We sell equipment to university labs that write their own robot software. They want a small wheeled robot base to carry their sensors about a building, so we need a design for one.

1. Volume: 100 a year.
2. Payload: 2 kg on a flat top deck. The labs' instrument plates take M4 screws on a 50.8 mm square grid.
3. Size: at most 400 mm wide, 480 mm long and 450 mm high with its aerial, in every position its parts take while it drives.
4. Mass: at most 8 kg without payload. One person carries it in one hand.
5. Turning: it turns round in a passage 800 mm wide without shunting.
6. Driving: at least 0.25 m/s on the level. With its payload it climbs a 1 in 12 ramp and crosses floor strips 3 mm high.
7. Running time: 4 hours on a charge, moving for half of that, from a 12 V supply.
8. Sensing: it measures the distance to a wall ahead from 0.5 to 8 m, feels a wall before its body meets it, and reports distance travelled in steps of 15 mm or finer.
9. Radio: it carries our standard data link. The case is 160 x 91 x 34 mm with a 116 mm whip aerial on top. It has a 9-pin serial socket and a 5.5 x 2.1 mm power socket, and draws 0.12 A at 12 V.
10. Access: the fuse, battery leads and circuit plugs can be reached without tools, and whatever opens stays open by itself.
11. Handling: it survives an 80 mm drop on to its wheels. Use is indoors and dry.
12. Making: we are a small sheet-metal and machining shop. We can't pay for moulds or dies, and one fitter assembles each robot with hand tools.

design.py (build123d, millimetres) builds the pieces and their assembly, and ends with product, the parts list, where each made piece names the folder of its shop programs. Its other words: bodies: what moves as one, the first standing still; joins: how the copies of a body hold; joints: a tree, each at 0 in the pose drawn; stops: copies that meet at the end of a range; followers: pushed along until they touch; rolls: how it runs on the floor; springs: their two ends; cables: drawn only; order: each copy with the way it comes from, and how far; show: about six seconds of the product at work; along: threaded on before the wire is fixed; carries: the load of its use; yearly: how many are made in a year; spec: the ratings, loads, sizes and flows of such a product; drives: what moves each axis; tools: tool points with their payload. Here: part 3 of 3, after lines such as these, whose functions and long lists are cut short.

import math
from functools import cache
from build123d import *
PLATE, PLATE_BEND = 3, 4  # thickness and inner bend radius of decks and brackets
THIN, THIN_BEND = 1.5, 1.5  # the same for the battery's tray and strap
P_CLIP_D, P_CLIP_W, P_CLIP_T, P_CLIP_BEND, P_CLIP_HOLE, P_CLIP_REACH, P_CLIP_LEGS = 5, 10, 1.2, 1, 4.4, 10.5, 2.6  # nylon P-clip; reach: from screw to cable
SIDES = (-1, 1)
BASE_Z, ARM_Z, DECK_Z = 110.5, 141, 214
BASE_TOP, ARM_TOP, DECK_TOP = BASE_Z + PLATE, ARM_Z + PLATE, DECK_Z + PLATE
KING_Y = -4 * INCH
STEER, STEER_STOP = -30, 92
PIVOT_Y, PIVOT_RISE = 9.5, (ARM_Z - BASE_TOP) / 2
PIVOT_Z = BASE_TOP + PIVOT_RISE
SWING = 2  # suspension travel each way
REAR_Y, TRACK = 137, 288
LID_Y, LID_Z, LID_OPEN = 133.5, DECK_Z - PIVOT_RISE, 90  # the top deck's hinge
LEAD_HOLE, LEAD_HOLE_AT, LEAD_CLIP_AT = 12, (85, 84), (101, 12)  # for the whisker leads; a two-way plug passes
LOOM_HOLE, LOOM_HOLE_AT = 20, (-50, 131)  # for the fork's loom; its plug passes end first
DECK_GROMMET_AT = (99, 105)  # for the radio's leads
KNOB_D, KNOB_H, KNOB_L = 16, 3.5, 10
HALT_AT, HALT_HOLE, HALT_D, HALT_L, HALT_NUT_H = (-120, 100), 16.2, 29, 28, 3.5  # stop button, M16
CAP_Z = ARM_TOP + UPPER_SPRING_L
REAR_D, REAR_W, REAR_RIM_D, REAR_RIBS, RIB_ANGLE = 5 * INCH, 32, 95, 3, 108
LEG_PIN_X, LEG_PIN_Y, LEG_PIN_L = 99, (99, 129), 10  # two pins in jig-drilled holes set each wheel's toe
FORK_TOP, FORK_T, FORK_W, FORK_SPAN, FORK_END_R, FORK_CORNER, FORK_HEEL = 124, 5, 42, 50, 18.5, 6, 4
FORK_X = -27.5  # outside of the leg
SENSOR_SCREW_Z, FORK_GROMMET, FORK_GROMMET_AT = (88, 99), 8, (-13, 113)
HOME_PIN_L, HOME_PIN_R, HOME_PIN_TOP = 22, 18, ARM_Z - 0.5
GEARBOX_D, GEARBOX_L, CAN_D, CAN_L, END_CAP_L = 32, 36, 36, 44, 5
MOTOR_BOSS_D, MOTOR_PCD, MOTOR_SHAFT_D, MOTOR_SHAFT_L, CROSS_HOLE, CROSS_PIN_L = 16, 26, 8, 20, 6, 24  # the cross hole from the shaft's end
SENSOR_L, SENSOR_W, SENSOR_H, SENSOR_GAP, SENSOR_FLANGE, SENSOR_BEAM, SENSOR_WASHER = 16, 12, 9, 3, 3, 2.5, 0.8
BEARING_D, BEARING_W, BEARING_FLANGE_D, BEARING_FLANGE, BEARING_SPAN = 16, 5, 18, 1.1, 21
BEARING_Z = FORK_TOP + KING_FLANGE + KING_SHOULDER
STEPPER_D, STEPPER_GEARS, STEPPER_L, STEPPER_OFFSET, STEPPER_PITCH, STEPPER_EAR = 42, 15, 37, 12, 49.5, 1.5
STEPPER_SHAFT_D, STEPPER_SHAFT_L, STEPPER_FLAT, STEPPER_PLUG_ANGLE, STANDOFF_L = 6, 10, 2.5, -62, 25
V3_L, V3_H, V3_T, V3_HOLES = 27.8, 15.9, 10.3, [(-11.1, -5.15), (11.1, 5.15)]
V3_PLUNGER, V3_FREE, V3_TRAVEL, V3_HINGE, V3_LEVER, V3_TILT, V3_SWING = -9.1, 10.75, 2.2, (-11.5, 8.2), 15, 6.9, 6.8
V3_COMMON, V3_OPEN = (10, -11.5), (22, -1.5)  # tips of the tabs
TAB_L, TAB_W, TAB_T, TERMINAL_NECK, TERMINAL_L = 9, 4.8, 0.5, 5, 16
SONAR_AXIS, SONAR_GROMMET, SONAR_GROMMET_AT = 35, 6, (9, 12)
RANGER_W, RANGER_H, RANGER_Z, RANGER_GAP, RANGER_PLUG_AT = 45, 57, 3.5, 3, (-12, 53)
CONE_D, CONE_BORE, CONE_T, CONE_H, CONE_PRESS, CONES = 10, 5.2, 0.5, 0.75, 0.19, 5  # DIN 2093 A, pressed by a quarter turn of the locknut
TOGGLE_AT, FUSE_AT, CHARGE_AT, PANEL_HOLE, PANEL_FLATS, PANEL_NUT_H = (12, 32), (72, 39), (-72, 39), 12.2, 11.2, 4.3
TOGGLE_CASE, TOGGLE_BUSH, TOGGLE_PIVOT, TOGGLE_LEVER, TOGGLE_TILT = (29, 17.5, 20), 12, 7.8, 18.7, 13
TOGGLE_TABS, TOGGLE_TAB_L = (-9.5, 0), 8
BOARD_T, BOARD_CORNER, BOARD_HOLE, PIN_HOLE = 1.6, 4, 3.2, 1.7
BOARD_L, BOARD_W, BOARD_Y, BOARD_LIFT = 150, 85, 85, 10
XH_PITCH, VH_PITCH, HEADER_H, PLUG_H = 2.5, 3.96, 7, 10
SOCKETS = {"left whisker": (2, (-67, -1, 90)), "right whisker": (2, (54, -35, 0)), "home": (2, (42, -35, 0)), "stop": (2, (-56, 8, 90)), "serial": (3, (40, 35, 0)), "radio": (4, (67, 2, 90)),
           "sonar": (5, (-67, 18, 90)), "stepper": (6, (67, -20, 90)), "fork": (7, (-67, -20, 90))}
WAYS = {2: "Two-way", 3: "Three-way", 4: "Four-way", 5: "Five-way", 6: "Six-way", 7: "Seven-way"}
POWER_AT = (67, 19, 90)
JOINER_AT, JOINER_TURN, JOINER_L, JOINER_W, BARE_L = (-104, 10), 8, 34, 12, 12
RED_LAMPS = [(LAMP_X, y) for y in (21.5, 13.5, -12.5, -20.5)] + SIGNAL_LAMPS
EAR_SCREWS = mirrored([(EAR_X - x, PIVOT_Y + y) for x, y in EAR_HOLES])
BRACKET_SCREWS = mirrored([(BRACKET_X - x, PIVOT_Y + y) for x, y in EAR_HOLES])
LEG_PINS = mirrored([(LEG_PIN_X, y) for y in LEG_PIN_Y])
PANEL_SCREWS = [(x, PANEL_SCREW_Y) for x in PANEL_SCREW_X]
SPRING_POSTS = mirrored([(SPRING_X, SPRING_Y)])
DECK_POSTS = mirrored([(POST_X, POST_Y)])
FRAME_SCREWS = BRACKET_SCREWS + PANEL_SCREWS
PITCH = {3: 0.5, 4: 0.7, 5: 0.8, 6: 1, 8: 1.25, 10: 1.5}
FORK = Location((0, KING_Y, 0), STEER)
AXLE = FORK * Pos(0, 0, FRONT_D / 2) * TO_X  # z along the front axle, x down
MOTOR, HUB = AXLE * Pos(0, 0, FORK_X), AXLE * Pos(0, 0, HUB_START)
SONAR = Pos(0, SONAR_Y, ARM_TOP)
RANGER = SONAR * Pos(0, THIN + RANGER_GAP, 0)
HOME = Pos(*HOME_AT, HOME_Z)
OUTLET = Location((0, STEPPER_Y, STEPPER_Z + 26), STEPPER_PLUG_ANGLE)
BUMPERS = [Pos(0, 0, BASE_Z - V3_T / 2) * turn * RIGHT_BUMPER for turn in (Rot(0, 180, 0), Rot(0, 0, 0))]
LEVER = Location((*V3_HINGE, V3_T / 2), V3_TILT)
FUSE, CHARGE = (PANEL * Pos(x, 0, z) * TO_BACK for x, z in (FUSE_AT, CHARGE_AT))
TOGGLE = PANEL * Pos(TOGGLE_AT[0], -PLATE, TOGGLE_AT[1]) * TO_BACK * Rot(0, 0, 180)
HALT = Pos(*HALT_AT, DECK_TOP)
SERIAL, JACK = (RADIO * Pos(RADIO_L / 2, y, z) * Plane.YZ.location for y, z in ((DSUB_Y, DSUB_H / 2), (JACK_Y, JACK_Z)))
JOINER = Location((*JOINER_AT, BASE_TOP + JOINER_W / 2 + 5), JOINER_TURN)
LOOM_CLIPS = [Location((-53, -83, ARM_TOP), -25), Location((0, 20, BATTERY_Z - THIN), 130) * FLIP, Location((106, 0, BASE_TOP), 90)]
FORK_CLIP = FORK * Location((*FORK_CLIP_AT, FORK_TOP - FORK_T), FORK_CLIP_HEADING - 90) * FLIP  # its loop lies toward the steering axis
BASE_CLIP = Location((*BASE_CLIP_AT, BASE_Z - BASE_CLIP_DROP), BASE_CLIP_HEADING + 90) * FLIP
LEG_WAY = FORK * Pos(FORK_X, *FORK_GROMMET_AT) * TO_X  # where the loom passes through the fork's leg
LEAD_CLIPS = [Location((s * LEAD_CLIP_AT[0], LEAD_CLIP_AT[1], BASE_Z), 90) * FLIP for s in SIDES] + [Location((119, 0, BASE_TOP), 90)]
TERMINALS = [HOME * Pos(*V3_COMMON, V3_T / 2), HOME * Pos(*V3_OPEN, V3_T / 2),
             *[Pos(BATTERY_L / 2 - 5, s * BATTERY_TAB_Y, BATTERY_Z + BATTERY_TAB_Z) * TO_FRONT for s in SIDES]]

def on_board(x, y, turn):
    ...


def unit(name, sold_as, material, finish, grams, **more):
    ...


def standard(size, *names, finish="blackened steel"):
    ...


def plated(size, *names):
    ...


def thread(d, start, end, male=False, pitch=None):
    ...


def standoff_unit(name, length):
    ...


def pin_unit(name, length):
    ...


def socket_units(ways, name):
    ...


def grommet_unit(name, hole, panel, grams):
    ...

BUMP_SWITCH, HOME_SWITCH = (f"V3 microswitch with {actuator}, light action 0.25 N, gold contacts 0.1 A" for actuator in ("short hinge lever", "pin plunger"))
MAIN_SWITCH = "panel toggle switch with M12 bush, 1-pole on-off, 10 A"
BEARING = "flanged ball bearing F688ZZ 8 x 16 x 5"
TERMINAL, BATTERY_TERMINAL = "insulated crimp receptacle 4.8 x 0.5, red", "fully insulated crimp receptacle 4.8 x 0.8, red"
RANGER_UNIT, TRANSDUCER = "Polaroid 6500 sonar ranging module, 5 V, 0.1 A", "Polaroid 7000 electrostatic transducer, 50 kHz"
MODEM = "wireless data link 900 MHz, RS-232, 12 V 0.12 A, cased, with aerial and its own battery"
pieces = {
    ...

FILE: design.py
    **unit("Bearing outer ring", BEARING, "steel", "steel", 3), **unit("Bearing inner ring", BEARING, "steel", "steel", 1.4),
    **unit("Battery", "sealed lead battery PS-1270, 12 V 7 Ah", "ABS", "#c4451c plastic", 2200),
    **unit("Edge trim", "rubber edge trim for 3 mm sheet, cut to 305 mm", "rubber", "black rubber", 11, flexible=True),
    **unit("Bumper switch", BUMP_SWITCH, "PBT", "black plastic", 6), **unit("Bumper lever", BUMP_SWITCH, "stainless steel 304", "stainless steel", 0.4),
    **unit("Home switch", HOME_SWITCH, "PBT", "#e8e0d4 plastic", 6), **unit("Home plunger", HOME_SWITCH, "PBT", "red plastic", 0.1),
    **unit("Receptacle", TERMINAL, "brass", "tin", 0.5), **unit("Terminal sleeve", TERMINAL, "PVC", "#d8485a plastic", 0.2),
    **unit("Battery receptacle", BATTERY_TERMINAL, "brass", "tin", 0.5), **unit("Terminal hood", BATTERY_TERMINAL, "PVC", "#d8485a plastic", 0.4),
    **unit("Encoder sensor", "slotted optical switch with flange and leads, gap 3 mm, 5 V", "PC", "black plastic", 3),
    **unit("Sonar transducer", TRANSDUCER, "steel", "black paint", 8), **unit("Transducer foil", TRANSDUCER, "PET", "copper", 0.1),
    **unit("Ranging board", RANGER_UNIT, "FR4", "green plastic", 9), **unit("Ranging parts", RANGER_UNIT, "epoxy", "black plastic", 9),
    **unit("Ranging plug", RANGER_UNIT, "PA6", "#2f5fa8 plastic", 1),
    **unit("Ranging spacer", "nylon spacer 5 x 3.2 x 3", "PA6", "white plastic", 0.05),
    **standoff_unit("Stepper standoff", STANDOFF_L), **standoff_unit("Board standoff", BOARD_LIFT),
    **unit("Deck knob", "knurled thumb screw M4 x 10, low, head 16 x 3.5", "steel", "blackened steel", 6, threads=[thread(4, (0, 0, 0), (0, 0, -KNOB_L), male=True)]),
    **unit("Wheel key", "parallel key DIN6885 A 4 x 4 x 14, steel C45", "steel C45", "bright steel", 1.7),
    **pin_unit("Home pin", HOME_PIN_L), **pin_unit("Cross pin", CROSS_PIN_L), **pin_unit("Leg pin", LEG_PIN_L),
    **unit("Friction washer", "plastic washer M8, 8.4 x 14 x 1, nylon", "PA6", "white plastic", 0.1),
    **unit("Disc spring", "disc spring DIN 2093 A, 10 x 5.2 x 0.5, 325 N", "spring steel", "blackened steel", 0.22, flexible=True),
    **unit("Lid washer", "large or penny washer ISO7093 M5, 15 x 1, zinc steel", "steel", "zinc steel", 1.2),
    **unit("Sensor washer", "large or penny washer ISO7093 M3, 9 x 0.8, zinc steel", "steel", "zinc steel", 0.35),
    **unit("Axle washer", "large or penny washer ISO7093 M8, 24 x 2, zinc steel", "steel", "zinc steel", 6),
    **grommet_unit("Lead grommet", LEAD_HOLE, PLATE, 1), **grommet_unit("Loom grommet", LOOM_HOLE, PLATE, 2.2),
    **grommet_unit("Fork grommet", FORK_GROMMET, FORK_T, 0.4), **grommet_unit("Sonar grommet", SONAR_GROMMET, THIN, 0.2),
    **unit("Loom clip", "adhesive nylon cable clip 6 mm", "PA6", "white plastic", 1), **unit("Lead clip", "adhesive nylon cable clip 4 mm", "PA6", "black plastic", 0.4),
    **unit("P-clip", "nylon P-clip 5 mm, 10 wide, M4, black", "PA6", "black plastic", 0.6, flexible=True),
    **unit("Clip spacer", "aluminium round spacer M4 x 5, plain, outside 8", "aluminium", "aluminium", 0.5),
    **unit("Cable tie", "nylon cable tie 150 x 2.6", "PA6", "white plastic", 0.4, flexible=True),
    **unit("Loom connector", "wire-to-wire connector, 6-way, keyed and latched, mated pair", "PA6", "white plastic", 5),
    **unit("Connector mount", "adhesive mount for the wire-to-wire connector", "PA6", "white plastic", 0.8),
    **{name: piece for ways in WAYS.items() for name, piece in socket_units(*ways).items()},
    **unit("Power header", "JST VH header, 2-way, 10 A", "PA6", "white plastic", 0.7), **unit("Power plug", "JST VH housing with contacts, 2-way, 10 A", "PA6", "white plastic", 0.7),
    **unit("Main switch", MAIN_SWITCH, "bakelite", "black plastic", 19, threads=[thread(12, (0, 0, 0), (0, 0, TOGGLE_BUSH), True, 1)]),
    **unit("Main switch lever", MAIN_SWITCH, "brass", "chrome", 5.5),
    **unit("Main switch nut", "thin panel nut M12 x 1, 14 across flats", "brass", "nickel", 1.2, threads=[thread(12, (0, 0, 0), (0, 0, 2.5), pitch=1)]),
    **unit("Fuse holder", "panel fuse holder M12 with knurled cap turned by hand, with fuse 5 x 20, 3.15 A slow", "PBT", "black plastic", 7, threads=[thread(12, (0, 0, 0), (0, 0, -10), True, 1)]),
    **unit("Charge socket", "panel barrel socket 5.5 x 2.5, M12, 24 V 5 A", "PA6", "black plastic", 2.6, threads=[thread(12, (0, 0, 0), (0, 0, -14), True, 1)]),
    **unit("Panel nut", "panel nut M12 x 1, 14 across flats", "brass", "nickel", 2, threads=[thread(12, (0, 0, 0), (0, 0, PANEL_NUT_H), pitch=1)]),
    **unit("Stop button", "emergency stop button for a 16 mm hole, red 29 mm head, latching, turned to release, 1 break contact", "PBT", "red plastic", 16,
           threads=[thread(16, (0, 0, 0), (0, 0, -12), True, 1)]),
    **unit("Stop nut", "panel nut M16 x 1, 19 across flats", "brass", "nickel", 3, threads=[thread(16, (0, 0, 0), (0, 0, HALT_NUT_H), pitch=1)]),
    **unit("Radio base", MODEM, "ABS", "#ded2c4 plastic", 170), **unit("Radio cover", MODEM, "ABS", "#ded2c4 plastic", 100), **unit("Switch panel", MODEM, "PC", "#2e2c36 plastic", 1),
    **unit("Red lamp", MODEM, "epoxy", "#a01820 plastic", 0.1), **unit("Green lamp", MODEM, "epoxy", "#7fb89a plastic", 0.1), **unit("Slide switch", MODEM, "PA6", "black plastic", 0.3),
    **unit("Serial socket", MODEM, "steel", "nickel", 9), **unit("Radio jack", MODEM, "PA6", "black plastic", 1.5),
    **unit("Aerial ferrule", MODEM, "brass", "nickel", 3), **unit("Aerial whip", MODEM, "PVC", "black plastic", 5),
    **unit("Radio tape", "double-sided foam tape 25 x 1, cut to 70 mm", "foam", "grey foam", 1.3),
    **unit("Serial plug", "D-sub DE-9 plug for ribbon cable", "PBT", "#2a6496 plastic", 6), **unit("Radio plug", "barrel plug 5.5 x 2.1", "PVC", "black plastic", 3),

    # Machine screws, the stud and set screws without a nylon-insert nut are set with medium thread-locker; the deck's knobs are not.
    # The encoder sensor's polycarbonate gets none: its screws have locknuts and wide washers, and 0.3 N m give it 9 MPa.
    **standard("ISO7380 M3x6", "Housing screw", "Stepper screw", "Disc screw", "Board screw", "Lid screw"),
    **standard("ISO7380 M3x8", "Standoff screw"), **standard("ISO7380 M3x10", "Ranging screw"), **standard("ISO7380 M3x14", "Sensor screw"),
    **standard("ISO7380 M3x16", "Bumper screw"), **standard("ISO7380 M3x20", "Home screw"),
    **standard("ISO7380 M4x8", "Ear screw", "Fork clip screw"), **standard("ISO7380 M4x10", "Deck post screw", "Handle screw"),
    **standard("ISO7380 M4x12", "Frame screw", "Tray screw"), **standard("ISO7380 M4x16", "Leg screw"), **standard("ISO7380 M4x20", "Base clip screw"),
    **standard("ISO7380 M5x16", "Pivot screw", "Strap screw"), **standard("ISO7380 M5x20", "Lid pivot screw"), **standard("ISO7380 M8x65", "Axle screw"),
    **standard("ISO10642 M3x10", "Motor screw", "Kingpin screw"), **standard("ISO4026 M4x5", "Coupling set screw"), **standard("DIN6799 6", "Kingpin clip"),
    **standard("ISO4032 M3", "Bumper nut", "Home nut", "Stud nut", "Ranging nut"), **standard("ISO7040 M5", "Pivot nut", "Strap nut"),
    **standard("ISO7089 M5", "Pivot washer"), **standard("ISO7040 M10", "Wheel nut", finish="chrome"),
    **plated("CLINCH M3", "Sonar foot nut"), **plated("STUD M3x12", "Sonar foot stud"), **plated("CLINCH M4", "Ear nut"), **plated("ISO4017 M6x70", "Post bolt"),
    **plated("ISO7089 M4", "Clip washer"), **plated("ISO7089 M6", "Post washer"), **plated("ISO7089 M8", "Axle nut washer"), **plated("ISO7089 M10", "Wheel washer"),
    **plated("ISO10511 M3", "Sensor nut"), **plated("ISO10511 M4", "Leg nut", "Frame nut", "Tray nut", "Clip nut"),
    **plated("ISO7040 M6", "Post nut"), **plated("ISO7040 M8", "Axle nut"),
}


def copies(name, count, first=1):
    return [f"{name}-{k}" for k in range(first, first + count)]


def one(*names, k=1):
    return [f"{name}-{k}" for name in names]


def both(*names):
    return one(*names) + one(*names, k=2)


def point(place, *p):
    return list((place * Pos(*p)).position)


def way(place, *d):
    return list((place * Pos(*d)).position - place.position)


RADIO_UNIT = (one("Radio base", "Radio cover", "Switch panel", "Green lamp", "Serial socket", "Radio jack", "Aerial ferrule", "Aerial whip")
              + copies("Red lamp", len(RED_LAMPS)) + both("Slide switch"))

bodies = {
    "frame": ["Base plate-1"],
    "swing arm": one("Swing arm", "Bearing housing", "Steering stepper", "Stepper outlet", "Stop plate", "Home switch", "Home nut", "Sonar plate",
                     "Sonar foot nut", "Sonar foot stud", "Stud nut", "Sonar transducer", "Transducer foil", "Sonar grommet", "Ranging board", "Ranging parts", "Ranging plug", "Loom clip")
    + both("Swing ear", "Bearing outer ring", "Stepper standoff", "Standoff screw", "Stepper screw", "Home screw", "Receptacle", "Terminal sleeve", "Ranging spacer",
           "Ranging screw", "Ranging nut") + copies("Ear screw", 4) + copies("Ear nut", 4) + copies("Housing screw", 3),
    "fork": one("Fork", "Kingpin", "Kingpin clip", "Home pin", "Coupling", "Stepper shaft", "Drive gearmotor", "Brush cap", "Encoder sensor", "Fork grommet",
                "Bearing spacer", "P-clip", "Clip washer", "Fork clip screw")
    + both("Coupling set screw", "Bearing inner ring", "Cable tie", "Sensor washer", "Sensor screw", "Sensor nut") + copies("Kingpin screw", 3) + copies("Motor screw", 4),
    "front wheel": one("Drive shaft", "Drive hub", "Cross pin", "Encoder disc", "Wheel key", "Front tyre", "Front wheel centre", "Wheel washer", "Wheel nut")
    + both("Disc screw"),
    "left wheel": one("Rear tyre", "Rear wheel centre"), "right wheel": one("Rear tyre", "Rear wheel centre", k=2),
    "left whisker": one("Bumper lever", "Whisker"), "right whisker": one("Bumper lever", "Whisker", k=2),
    "home plunger": ["Home plunger-1"], "left knob": ["Deck knob-1"], "right knob": ["Deck knob-2"], "switch lever": ["Main switch lever-1"],
    "lid": one("Top deck", "Handle", "Serial plug", "Radio plug", "Stop button", "Stop nut") + RADIO_UNIT + ["Loom grommet-2"]
    + both("Lid ear", "Lid washer", "Handle screw", "Radio tape") + copies("Lid screw", 4),
}

HEADERS = [copy for ways, name in WAYS.items() for copy in copies(f"{name} header", [count for count, _ in SOCKETS.values()].count(ways))] + ["Power header-1"]
PLUGS = [header_copy.replace("header", "plug") for header_copy in HEADERS]
UNDER_CLIPS, UPPER_CLIPS = both("Lead clip"), ["Lead clip-3", "Loom clip-3"]

joins = [
    *[[trim, "Base plate-1", "glue"] for trim in both("Edge trim")],  # pushed on, and glued at the ends only
    *[[*one("Whisker", "Bumper lever", k=k), "weld"] for k in (1, 2)],  # two spot welds each
    ["Home pin-1", "Fork-1", "press"], *[["Cross pin-1", part, "press"] for part in one("Drive hub", "Drive shaft")], ["Kingpin clip-1", "Kingpin-1", "snap"],
    *[[f"Leg pin-{k}", part, "press"] for k, (x, _) in enumerate(LEG_PINS, 1) for part in one("Base plate", "Right axle leg" if x > 0 else "Left axle leg")],
    *[[ring, "Base plate-1", "snap"] for ring in both("Lead grommet") + ["Loom grommet-1"]], ["Loom grommet-2", "Top deck-1", "snap"],
    ["Fork grommet-1", "Fork-1", "snap"], ["Sonar grommet-1", "Sonar plate-1", "snap"],
    *[[f"Ear nut-{k}", f"Swing ear-{2 if x > 0 else 1}", "press"] for k, (x, _) in enumerate(EAR_SCREWS, 1)],
    *[[clinched, "Sonar plate-1", "press"] for clinched in one("Sonar foot nut", "Sonar foot stud")],
    *[[ring, "Bearing housing-1", "press"] for ring in both("Bearing outer ring")],
    *[[tie, "Drive gearmotor-1", "tie"] for tie in both("Cable tie")],
    # Self-adhesive, or on double-sided tape
    *[[clip, "Base plate-1", "glue"] for clip in UNDER_CLIPS + UPPER_CLIPS + ["Connector mount-1"]], ["Loom clip-1", "Swing arm-1", "glue"],
    ["Loom clip-2", "Battery tray-1", "glue"], *[[tape, part, "glue"] for tape in both("Radio tape") for part in one("Top deck", "Radio base")],
    *[[pad, "Battery strap-1", "glue"] for pad in both("Battery pad")], ["Sonar transducer-1", "Sonar plate-1", "glue"],
    ["Loom connector-1", "Connector mount-1", "glue"],
    *[[header_copy, "Controller board-1", "solder"] for header_copy in HEADERS],
    # Plugs and receptacles hold by their sprung contacts and pull off by hand
    *[[contact, "Home switch-1", "press"] for contact in both("Receptacle")], *[[contact, "Battery-1", "press"] for contact in both("Battery receptacle")],
    *[[*pair, "press"] for pair in zip(PLUGS, HEADERS)], ["Serial plug-1", "Serial socket-1", "press"], ["Radio plug-1", "Radio jack-1", "press"],
]

X, Y, Z = [1, 0, 0], [0, 1, 0], [0, 0, 1]
LEFT, FRONT, BELOW = [-1, 0, 0], [0, -1, 0], [0, 0, -1]
OUT, HANDS = (LEFT, X), ("left", "right")
UNSCREWED = 360 * KNOB_L / PITCH[4]


def hinge(name, on, moves, place, axis, **more):
    return {"name": name, "type": "hinge", "on": on, "moves": moves, "at": list(place), "axis": axis, **more}

joints = [
    hinge("suspension", "frame", "swing arm", (0, PIVOT_Y, PIVOT_Z), LEFT, range=[-SWING, SWING], lifted=True),
    hinge("steering", "swing arm", "fork", (0, KING_Y, BEARING_Z + BEARING_SPAN / 2), Z, range=[s * STEER_STOP - STEER for s in SIDES]),
    hinge("drive", "fork", "front wheel", point(MOTOR, 0, 0, 0), way(AXLE, *Z)),
    *[hinge(f"{hand} wheel", "frame", f"{hand} wheel", (s * TRACK / 2, REAR_Y, REAR_D / 2), X) for hand, s in zip(HANDS, SIDES)],
    *[hinge(f"{hand} whisker", "frame", f"{hand} whisker", point(p * LEVER, 0, 0, 0), way(p, *BELOW), range=[0, V3_SWING]) for hand, p in zip(HANDS, BUMPERS)],
    {"name": "home plunger", "type": "slide", "on": "swing arm", "moves": "home plunger", "at": point(HOME, V3_PLUNGER, V3_H / 2, V3_T / 2), "axis": FRONT, "range": [0, V3_TRAVEL]},
    hinge("main switch", "frame", "switch lever", point(TOGGLE, 0, 0, TOGGLE_PIVOT), way(TOGGLE, *Y), range=[0, 2 * TOGGLE_TILT], holds_by=one("Main switch lever", "Main switch")),
    *[{"name": f"{hand} knob", "type": "screw", "on": "frame", "moves": f"{hand} knob", "at": [x, y, DECK_Z], "axis": Z, "pitch": PITCH[4], "range": [0, UNSCREWED],
       "comes_out": True} for hand, (x, y) in zip(HANDS, sorted(DECK_POSTS))],
    # The knobs hold the lid shut; its pivots' friction holds it wherever it is left, with or without the payload.
    hinge("lid", "frame", "lid", (0, LID_Y, LID_Z), LEFT, range=[0, LID_OPEN], after={f"{hand} knob": UNSCREWED for hand in HANDS}, holds_by=one("Friction washer", "Lid ear")),
]

stops = [
    {"joint": "suspension", "at": -SWING, "between": ["Swing arm-1", "Spring post-1"]}, {"joint": "suspension", "at": SWING, "between": ["Swing arm-1", "Spring cap-1"]},
    *[{"joint": "steering", "at": s * STEER_STOP - STEER, "between": one("Home pin", "Stop plate")} for s in SIDES],
    {"joint": "lid", "at": 0, "between": ["Top deck-1", "Deck post-1"]}, {"joint": "lid", "at": LID_OPEN, "between": ["Top deck-1", "Rear panel-1"]},
    *[{"joint": f"{hand} whisker", "at": V3_SWING, "between": one("Bumper lever", "Bumper switch", k=k)} for k, hand in enumerate(HANDS, 1)],
]

springs = [{"copy": f"{name} spring-{k}", "from": ["frame", [x, y, fixed]], "to": ["swing arm", [x, y, moving]]}
           for name, fixed, moving in (("Lower", BASE_TOP, ARM_Z), ("Upper", CAP_Z, ARM_TOP)) for k, (x, y) in enumerate(SPRING_POSTS, 1)]


def on(body, place, p, heading):
    return [body, point(place, *p), way(place, *heading)]


def via(body, *points):
    return [[body, list(p)] for p in points]


def cable(d, colour, *stations):
    """Where a station has no heading, the cable runs from the one before toward the one after."""
    units = [(Vector(b[1]) - Vector(a[1])).normalized() for a, b in zip(stations, stations[1:])]
    through = [[*s[:2], list(Vector(s[2] if s[2:] else units[k - 1] + units[k]).normalized())] for k, s in enumerate(stations)]
    return {"d": d, "finish": f"{colour} rubber", "through": through}


def twin(d, colours, starts, route, ends, spread):
    """Two wires side by side along one route."""
    return [cable(d, colour, start, *[[body, list(Vector(p) + Vector(spread) * s * 0.55 * d), *rest] for body, p, *rest in route], end)
            for s, colour, start, end in zip(SIDES, colours, starts, ends)]


def plug_top(header_at, along=0):
    return on("frame", on_board(*header_at), (along, 0, PLUG_H), BELOW)


def poles(header_at, pitch=XH_PITCH, ways=2):
    """Pins 1 and 2 of a header."""
    return [plug_top(header_at, (pin - (ways + 1) / 2) * pitch) for pin in (1, 2)]


def tag(place, x, depth, heading=Z):
    return on("frame", place, (x, 0, -depth), heading)


def through_clip(body, clip, sense):
    """Along the clip's Y, or against it."""
    return [on(body, clip, (-P_CLIP_REACH, sense * s * P_CLIP_W / 2, P_CLIP_D / 2 + P_CLIP_T), (0, sense, 0)) for s in SIDES]


def in_fork(*points):
    return via("fork", *[point(FORK, *p) for p in points])


def whisker_leads(k, route, header_at):
    """Under the base plate, through a clip, and up through a grommet."""
    s, (x, y) = SIDES[k], LEAD_HOLE_AT
    tabs = [on("frame", BUMPERS[k], (tab_x - 1.5, tab_y - TAB_T / 2, V3_T / 2), FRONT) for tab_x, tab_y in (V3_OPEN, V3_COMMON)]
    below = [*via("frame", (s * 72, -106, 104), (s * 92, -90, 106), (s * 101, -40, 107)), on("frame", LEAD_CLIPS[k], (0, 0, 4), X),
             *via("frame", (s * 99, y - 27, 104), (s * (x + 3), y - 5, 101))]
    through = [["frame", (s * x, y, z), Z] for z in (BASE_Z - 2, BASE_TOP + 2)]
    return twin(1.2, ("black", "black"), tabs, below + through + via("frame", *route), poles(header_at), (s, 0, 0))


SLEEVE_END = on("fork", LEG_WAY, (0, 0, -3), Z)
GROMMET = Pos(*DECK_GROMMET_AT, DECK_Z)
CRIMPS = [on(body, p, (TERMINAL_L, 0, 0), X) for body, p in zip(2 * ["swing arm"] + 2 * ["frame"], TERMINALS)]
POWER_PLUS, POWER_MINUS = poles(POWER_AT, VH_PITCH)
TAB_DEPTH = TOGGLE_CASE[2] + TOGGLE_TAB_L

# Supply rails
#   12 V, 3 A: battery > 3.15 A fuse > main switch > power header. The switch cuts everything; the robot has no brakes and no fans.
#              The charge socket joins the battery through the fuse, ahead of the switch.
#   5 V, 0.15 A: L7805 on the controller (1 W, in free air), for its logic, the ranging module and the encoder sensor; 470 uF help with the sonar's 2 A ping.
# Loads and inputs
#   Drive gearmotor, 1 A, 2 A peak: DRV8871 bridge, with its own dead time and a 2 A limit that no program can lift > "fork" header > fork loom > red and black wires.
#   Encoder sensor: interrupt input behind a 47 us filter and a Schmitt trigger > "fork" header > screened cores of the fork loom > thin black lead.
#   Steering stepper, 2 x 0.25 A: four AO3400A switches with clamp diodes (1 A each) > "stepper" header > right loom.
#   Ranging module: INIT output and ECHO input > "sonar" header > grey lead > loom connector > left loom; a coaxial lead goes on to the transducer.
#   Home switch and two whisker switches: pulled-up inputs > their two-way headers > two wires each.
#   Stop button: break contact > "stop" header. Only while it is closed does a P-channel MOSFET, 5 A, feed the bridge and the stepper, whatever the program does.
#              An input reads the contact too, so that the motors wait for a new command after its release.
#   Radio link: MAX232 > "serial" header > ribbon; 12 V, 0.12 A, behind a 0.5 A fuse > "radio" header, pins 1 and 2 > red and black wires > barrel plug.
cables = [
    cable(2.2, "red", CRIMPS[3], *via("frame", (97, 34, 193), (94, 68, 177), (79, 99, 156)), tag(FUSE, 3.5, 30.5)),
    cable(2.2, "red", tag(FUSE, -3.5, 30.5, BELOW), *via("frame", (62, 103, 155), (40, 97, 156), (18, 101, 151)), tag(TOGGLE, TOGGLE_TABS[1], TAB_DEPTH)),
    cable(2.2, "red", tag(TOGGLE, TOGGLE_TABS[0], TAB_DEPTH, BELOW), *via("frame", (30, 106, 146), (54, 103, 148)), POWER_PLUS),
    cable(2.2, "black", CRIMPS[2], *via("frame", (101, -10, 193), (102, 55, 175), (90, 88, 156), (74, 102, 148)), POWER_MINUS),
    cable(1.6, "red", tag(CHARGE, 0, 18.5, BELOW), *via("frame", (-61, 114, 159), (0, 100, 164), (50, 93, 164), (65, 100, 161)), tag(FUSE, -3.5, 30.5)),
    cable(1.6, "black", tag(CHARGE, -4, 18.5, BELOW), *via("frame", (-65, 110, 163), (0, 95, 163), (46, 91, 153), (62, 99, 146)), POWER_MINUS),

    cable(6, "black", on("swing arm", RANGER, (RANGER_PLUG_AT[0] - 6.5, BOARD_T + 4.5, RANGER_PLUG_AT[1]), (-0.6, 0.4, -0.7)), *via("swing arm", (-25, -110, 181), (-31, -97, 160)),
          on("swing arm", LOOM_CLIPS[0], (6.5, 0, 5), LEFT), on("swing arm", LOOM_CLIPS[0], (-6.5, 0, 5), LEFT), *via("swing arm", (-72, -71, 149), (-86, -57, 146)),
          *via("frame", (-96, -36, 134)), on("frame", JOINER, (0, -JOINER_L / 2 - BARE_L, 2), (0, 1, -0.3))),
    *[cable(1.3, colour, on("frame", JOINER, (x / 2, -JOINER_L / 2 - BARE_L, 2 + z / 2), (0, 1, -0.3)), on("frame", JOINER, (x, -JOINER_L / 2, z), Y))
      for colour, x, z in (("red", 0, 2.5), ("black", 2.8, 2.5), ("#b9c08a", -2.8, 2.5), ("white", -2.8, -2.5), ("brown", 2.8, -2.5))],
    cable(5, "grey", on("frame", JOINER, (0, JOINER_L / 2, 0), Y), *via("frame", (-108, 58, 130), (-102, 88, 150), (-83, 101, 156)), plug_top(SOCKETS["sonar"][1])),
    cable(1.5, "black", on("swing arm", SONAR, (-14, -1, SONAR_AXIS - 8.5), (0, -0.4, -1)), *via("swing arm", (-11, -134, 159), (-2, -137, 154), (6, -136, 155)),
          on("swing arm", SONAR, (SONAR_GROMMET_AT[0], -1.5, SONAR_GROMMET_AT[1]), Y), on("swing arm", RANGER, (SONAR_GROMMET_AT[0], 0, SONAR_GROMMET_AT[1]), Y)),
    cable(5, "black", on("swing arm", OUTLET, (STEPPER_D / 2 + 2, 4.5, 0), (0.2, 1, -0.2)), *via("swing arm", (31, -97, 186), (46, -79, 162), (64, -68, 151), (86, -58, 149)),
          *via("frame", (102, -36, 132)), on("frame", LOOM_CLIPS[2], (0, 0, 5), X), *via("frame", (106, 28, 123), (101, 52, 143), (84, 63, 156)), plug_top(SOCKETS["stepper"][1])),

    *twin(1.5, ("red", "black"), [on("fork", MOTOR, (-11, s * 4, -GEARBOX_L - CAN_L - END_CAP_L - 2), LEFT) for s in SIDES],
          [on("fork", MOTOR, (-CAN_D / 2 + 1, 0, -GEARBOX_L - CAN_L - END_CAP_L - 0.2), (-1, 0, 1)),
           *[on("fork", MOTOR, (-CAN_D / 2 - 1.1, 0, z), Z) for z in (-GEARBOX_L - CAN_L + 4, -GEARBOX_L - 4)],
           *in_fork((FORK_X - 15, -4, 76), (FORK_X - 7, -11, 92), (FORK_X - 8, -13, 106))],
          2 * [SLEEVE_END], way(FORK, *Y)),
    cable(1.6, "black", on("fork", FORK, (FORK_X + FORK_T + 4, -SENSOR_W / 2, 78), FRONT),
          *in_fork((FORK_X + FORK_T + 4, -17, 79), (FORK_X + 2, -25, 82), (FORK_X - 5.5, -19, 91), (FORK_X - 8, -15, 105)), SLEEVE_END),
    # The fork's loom leaves its clip close to the steering axis, so steering only bends it. With 84 mm between the two P-clips it reaches both locks over the suspension's
    # travel, keeps over 3 from the opening's edge and bends at about three diameters. It lies 7 from the tyre, which it may brush as its slack changes sides.
    cable(5, "black", SLEEVE_END, on("fork", LEG_WAY, (0, 0, FORK_T), Z), *through_clip("fork", FORK_CLIP, -1),
          ["frame", (22, -110, 110), (1, 0, -0.5)], ["frame", (43, -95, 101), (0.5, 1, -0.1)], *through_clip("frame", BASE_CLIP, 1),
          *via("frame", (83, -60, 99), (74, -44, 95), (48, -25, 93)), on("frame", LOOM_CLIPS[1], (0, 0, 5), X), *via("frame", (-32, 75, 93), (-47, 114, 91)),
          *[["frame", (LOOM_HOLE_AT[0], LOOM_HOLE_AT[1] + 2, z), Z] for z in (BASE_Z - 2, BASE_TOP + 2)], *via("frame", (-50, 133, 150), (-54, 118, 174), (-61, 91, 178), (-66, 70, 160)), plug_top(SOCKETS["fork"][1])),

    *twin(1.8, ("black", "black"), CRIMPS[:2], via("swing arm", (84, -110, 135), (108, -93, 137), (123, -68, 137)) + via("frame", (120, -30, 124))
          + [on("frame", LEAD_CLIPS[2], (0, 0, 4), X)] + via("frame", (118, 15, 122), (109, 26, 134), (88, 42, 141), (54, 47, 147)), poles(SOCKETS["home"][1]), Z),
    # The stop button's lead lies in a loop, which lets the lid open.
    cable(2.5, "black", on("lid", HALT, (0, 0, -HALT_L), BELOW),
          *via("frame", (-118, 86, 174), (-112, 58, 170), (-93, 50, 174), (-79, 64, 172), (-74, 84, 166), (-62, 92, 155)), plug_top(SOCKETS["stop"][1])),
    *whisker_leads(0, [(-83, 84, 136), (-75, 84, 144)], SOCKETS["left whisker"][1]),
    *whisker_leads(1, [(87, 78, 128), (80, 58, 140), (62, 51, 145)], SOCKETS["right whisker"][1]),

    *twin(1.4, ("red", "black"), [on("lid", JACK, (s * 0.8, 0, 18), Z) for s in SIDES],
          [*via("lid", (110, 103, 239), (108, 101, 230)), on("lid", GROMMET, (3, 0, PLATE + 2), BELOW), on("lid", GROMMET, (3, 0, -4), BELOW),
           *via("frame", (97, 92, 194), (78, 60, 192), (52, 56, 184), (48, 72, 170), (62, 84, 156))], poles(SOCKETS["radio"][1], ways=SOCKETS["radio"][0]), X),
    cable(1.2, "grey", on("lid", SERIAL, (9, 0, 16), X), *via("lid", (101, 93, 239)), on("lid", GROMMET, (-3, -3, PLATE + 6), BELOW), on("lid", GROMMET, (-3, -3, -4), BELOW),
          *via("frame", (86, 97, 198), (50, 82, 198), (24, 94, 184), (37, 116, 158)), plug_top(SOCKETS["serial"][1])),
]


def put(what, start, travel=30, **more):
    return {"put": what, "from": start, "travel": travel, **more}


def group(name, *steps):
    return {"group": name, "steps": list(steps)}


def tied(what, how="tied"):
    return {"put": what, "in_place": how}


def bolted(places):
    """The frame's screws at these places, and their nuts."""
    numbers = [FRAME_SCREWS.index(p) + 1 for p in places]
    return put([f"Frame screw-{k}" for k in numbers], Z, 15), put([f"Frame nut-{k}" for k in numbers], BELOW)


ALONG_AXLE, AGAINST_AXLE = way(AXLE, *Z), way(AXLE, *BELOW)
order = [
    {"put": ["Base plate-1"]},
    *[put([f"Edge trim-{k}"], [s, -1, 0], 20) for k, s in enumerate(SIDES, 1)],
    put(both("Lead grommet") + ["Loom grommet-1"], Z),
    put(one("Left axle leg", "Right axle leg") + UNDER_CLIPS, BELOW), put(copies("Leg pin", 4) + both("Leg screw") + ["Base clip screw-1"], Z), put(both("Leg nut"), BELOW, 15),
    *[put([part], BELOW) for part in ("Clip spacer-1", "P-clip-2", "Clip washer-2", "Clip nut-1")],
    *[step for k, out in enumerate(OUT, 1) for step in (
        group(f"rear wheel {k}", {"put": one("Axle sleeve", k=k)}, put(one("Rear tyre", "Rear wheel centre", k=k), out, 40), put(one("Axle washer", k=k), out),
              put(one("Axle screw", k=k), out, 70)),
        put([f"@rear wheel {k}"], out, 80), put(one("Axle nut washer", k=k), OUT[2 - k]), put(one("Axle nut", k=k), OUT[2 - k]),
        group(f"bumper {k}", {"put": one("Bumper switch", "Bumper lever", k=k)}, put(one("Whisker", k=k), FRONT)), put([f"@bumper {k}"], BELOW))],
    put(copies("Bumper screw", 4), Z), put(copies("Bumper nut", 4), BELOW),
    put(both("Pivot bracket") + UPPER_CLIPS + one("Battery tray", "Connector mount"), Z), *bolted(BRACKET_SCREWS), put(copies("Tray screw", 4) + ["Loom connector-1"], Z),
    put(copies("Tray nut", 4) + ["Loom clip-2"], BELOW),
    put(both("Spring post"), Z), put(both("Post washer"), BELOW), put(both("Post bolt"), BELOW, 75), put(both("Lower spring"), Z, 80),

    group("sonar", {"put": ["Sonar plate-1"]}, put(one("Sonar foot nut", "Sonar foot stud"), Z, 10), put(one("Sonar transducer", "Transducer foil", "Sonar grommet"), FRONT),
          put(both("Ranging screw"), FRONT), put(both("Ranging spacer"), Y), put(one("Ranging board", "Ranging parts", "Ranging plug"), Y), put(both("Ranging nut"), Y)),
    group("steering head", {"put": ["Bearing housing-1"]}, put(one("Bearing outer ring", "Bearing inner ring"), BELOW), put(["Bearing spacer-1"], Z),
          put(one("Bearing outer ring", "Bearing inner ring", k=2), Z)),
    *[group(f"ear {k}", {"put": one("Swing ear", k=k)}, put(copies("Ear nut", 2, first), BELOW)) for k, first in ((1, 3), (2, 1))],
    group("swing arm", {"put": ["Swing arm-1"]}, put(["@ear 1"], BELOW), put(["@ear 2"], BELOW), put(copies("Ear screw", 4) + ["Loom clip-1"], Z),
          *[put(one("Pivot bush", k=k), OUT[2 - k], 10) for k in (1, 2)], put(["@steering head"], Z), put(copies("Housing screw", 3), Z),
          put(["@sonar"], Z), put(["Stop plate-1"], BELOW), put(one("Home switch", "Home plunger"), BELOW), put(both("Home screw") + ["Stud nut-1"], BELOW), put(["Home nut-1"], Z),
          *[put(one("Receptacle", "Terminal sleeve", k=k), X, 10) for k in (1, 2)],
          put(both("Stepper standoff"), Z), put(both("Standoff screw"), BELOW)),
    put(["@swing arm"], Z, 60),
    *[step for k, out in enumerate(OUT, 1) for step in (put(one("Pivot washer", k=k), out), put(one("Pivot screw", k=k), out), put(one("Pivot nut", k=k), OUT[2 - k], 10))],
    put(both("Upper spring"), Z, 45), put(both("Spring cap"), Z, 45), put(both("Post nut"), Z),

    group("hub", {"put": ["Drive hub-1"]}, put(["Encoder disc-1"], AGAINST_AXLE), put(both("Disc screw"), AGAINST_AXLE), put(["Wheel key-1"], BELOW)),
    group("fork", {"put": ["Fork-1"]}, put(one("Kingpin", "Home pin"), Z), put(copies("Kingpin screw", 3), BELOW),
          *[put([part], BELOW) for part in one("P-clip", "Clip washer", "Fork clip screw")],
          put(one("Drive gearmotor", "Brush cap", "Drive shaft", "Fork grommet"), AGAINST_AXLE), put(copies("Motor screw", 4), ALONG_AXLE), tied(both("Cable tie")),
          put(["@hub"], ALONG_AXLE), put(["Cross pin-1"], way(FORK, *Y)), put(["Encoder sensor-1"], way(FORK, *Y), 40), put(both("Sensor washer"), ALONG_AXLE),
          put(both("Sensor screw"), ALONG_AXLE), put(both("Sensor nut"), AGAINST_AXLE, 10),
          put(one("Front tyre", "Front wheel centre"), ALONG_AXLE, 60), put(["Wheel washer-1"], ALONG_AXLE), put(["Wheel nut-1"], ALONG_AXLE)),
    put(["@fork"], BELOW, 70), put(["Kingpin clip-1"], way(FORK, *Y), 15), put(["Coupling-1"], Z), put(["Coupling set screw-1"], way(FORK, *Y), 10),
    put(one("Steering stepper", "Stepper outlet", "Stepper shaft"), Z, 50), put(both("Stepper screw"), Z, 40), put(["Coupling set screw-2"], way(FORK, *Y), 10),
    put(both("Deck post"), Z), put(both("Deck post screw"), BELOW, 15),

    group("controller", {"put": ["Controller board-1"]}, put(HEADERS, Z)),
    put(copies("Board standoff", 4), Z), put(copies("Board screw", 4), BELOW), put(["@controller"], Z), put(copies("Board screw", 4, 5), Z), put(PLUGS, Z, 12),
    group("rear panel", {"put": ["Rear panel-1"]}, put(one("Fuse holder", "Charge socket"), Y, 40), put(both("Panel nut"), FRONT, 40),
          {"put": one("Main switch", "Main switch lever"), "path": [[0, -TOGGLE_BUSH - 1, 0], [-3, -TOGGLE_LEVER, 0]]},
          {"put": ["Main switch nut-1"], "path": [[0, TOGGLE_BUSH, 0], [3, TOGGLE_LEVER, 0]]}),
    put(["@rear panel"], Z, 80), *bolted(PANEL_SCREWS), put(copies("Leg screw", 2, 3), Z, 20), put(copies("Leg nut", 2, 3), BELOW, 15),
    put(["Battery-1"], Z, 110), group("strap", {"put": ["Battery strap-1"]}, put(both("Battery pad"), BELOW)), put(["@strap"], Z, 110),
    put(both("Strap screw"), BELOW), put(both("Strap nut"), Z, 20), *[put(one("Battery receptacle", "Terminal hood", k=k), X, 10) for k in (1, 2)],

    group("lid", {"put": ["Top deck-1"]}, put(both("Lid ear"), BELOW), put(copies("Lid screw", 4), BELOW), put(["Handle-1", "Loom grommet-2"] + both("Radio tape"), Z),
          put(RADIO_UNIT, Z), put(both("Handle screw"), BELOW), put(["Stop button-1"], Z), put(["Stop nut-1"], BELOW),
          *[put([part], OUT[2 - k], 6) for k in (1, 2) for part in (f"Friction washer-{k}", f"Pivot bush-{k + 2}")]),
    put(["@lid"], Z, 60),
    *[put([part], out) for k, out in enumerate(OUT, 1) for part in (f"Lid washer-{k}", *copies("Disc spring", 2 * CONES)[k - 1::2], f"Lid pivot screw-{k}")],
    *[put(one("Pivot nut", k=k), OUT[4 - k], 10) for k in (3, 4)],
    put(one("Serial plug", "Radio plug"), X), put(both("Deck knob"), Z),
]

product = {
    "name": "Mobile research robot base",
    "yearly": 100,
    "pieces": pieces, "bodies": bodies, "joins": joins, "joints": joints, "stops": stops, "springs": springs,
    "followers": [{"joint": "home plunger", "between": ["Home plunger-1", "Home pin-1"], "toward": -1}],
    "rolls": {"along": FRONT, "driven_by": "drive", "wheels": [["drive", "Front tyre-1"], ["left wheel", "Rear tyre-1"], ["right wheel", "Rear tyre-2"]]},
    "drives": [{"joint": "steering", "by": one("Steering stepper", "Stepper shaft"), "rated": 0.6, "peak": 0.9, "speed": 60},
               {"joint": "drive", "by": one("Drive gearmotor", "Drive shaft"), "rated": 1, "peak": 2, "speed": 330}],
    "tools": [{"on": "Top deck-1", "at": [0, 0, DECK_TOP], "payload_kg": 2}],
    "carries": [{"on": ["Top deck-1"], "newtons": 20}],
    "cables": cables, "order": order,
    "show": [{"move": {"steering": -STEER}, "seconds": 0.6}, {"move": {"drive": 360}, "seconds": 1.3},
             {"move": {"suspension": SWING * 0.75, "left whisker": V3_SWING}, "seconds": 0.3}, {"move": {"suspension": 0, "left whisker": 0, "drive": 120}, "seconds": 0.8},
             {"move": {"steering": -STEER_STOP - STEER}, "seconds": 1.5}, {"move": {"steering": 60 - STEER}, "seconds": 2.5}],
    "spec": {"grams": 6000,
             "volts": 12, "run_hours": 4,
             "loads": [{"on": "Handle-1", "newtons": 85, "way": Z},  # carried with its payload
                       {"joint": "drive", "newton_metres": 2}, {"joint": "steering", "newton_metres": 0.9}]},
}
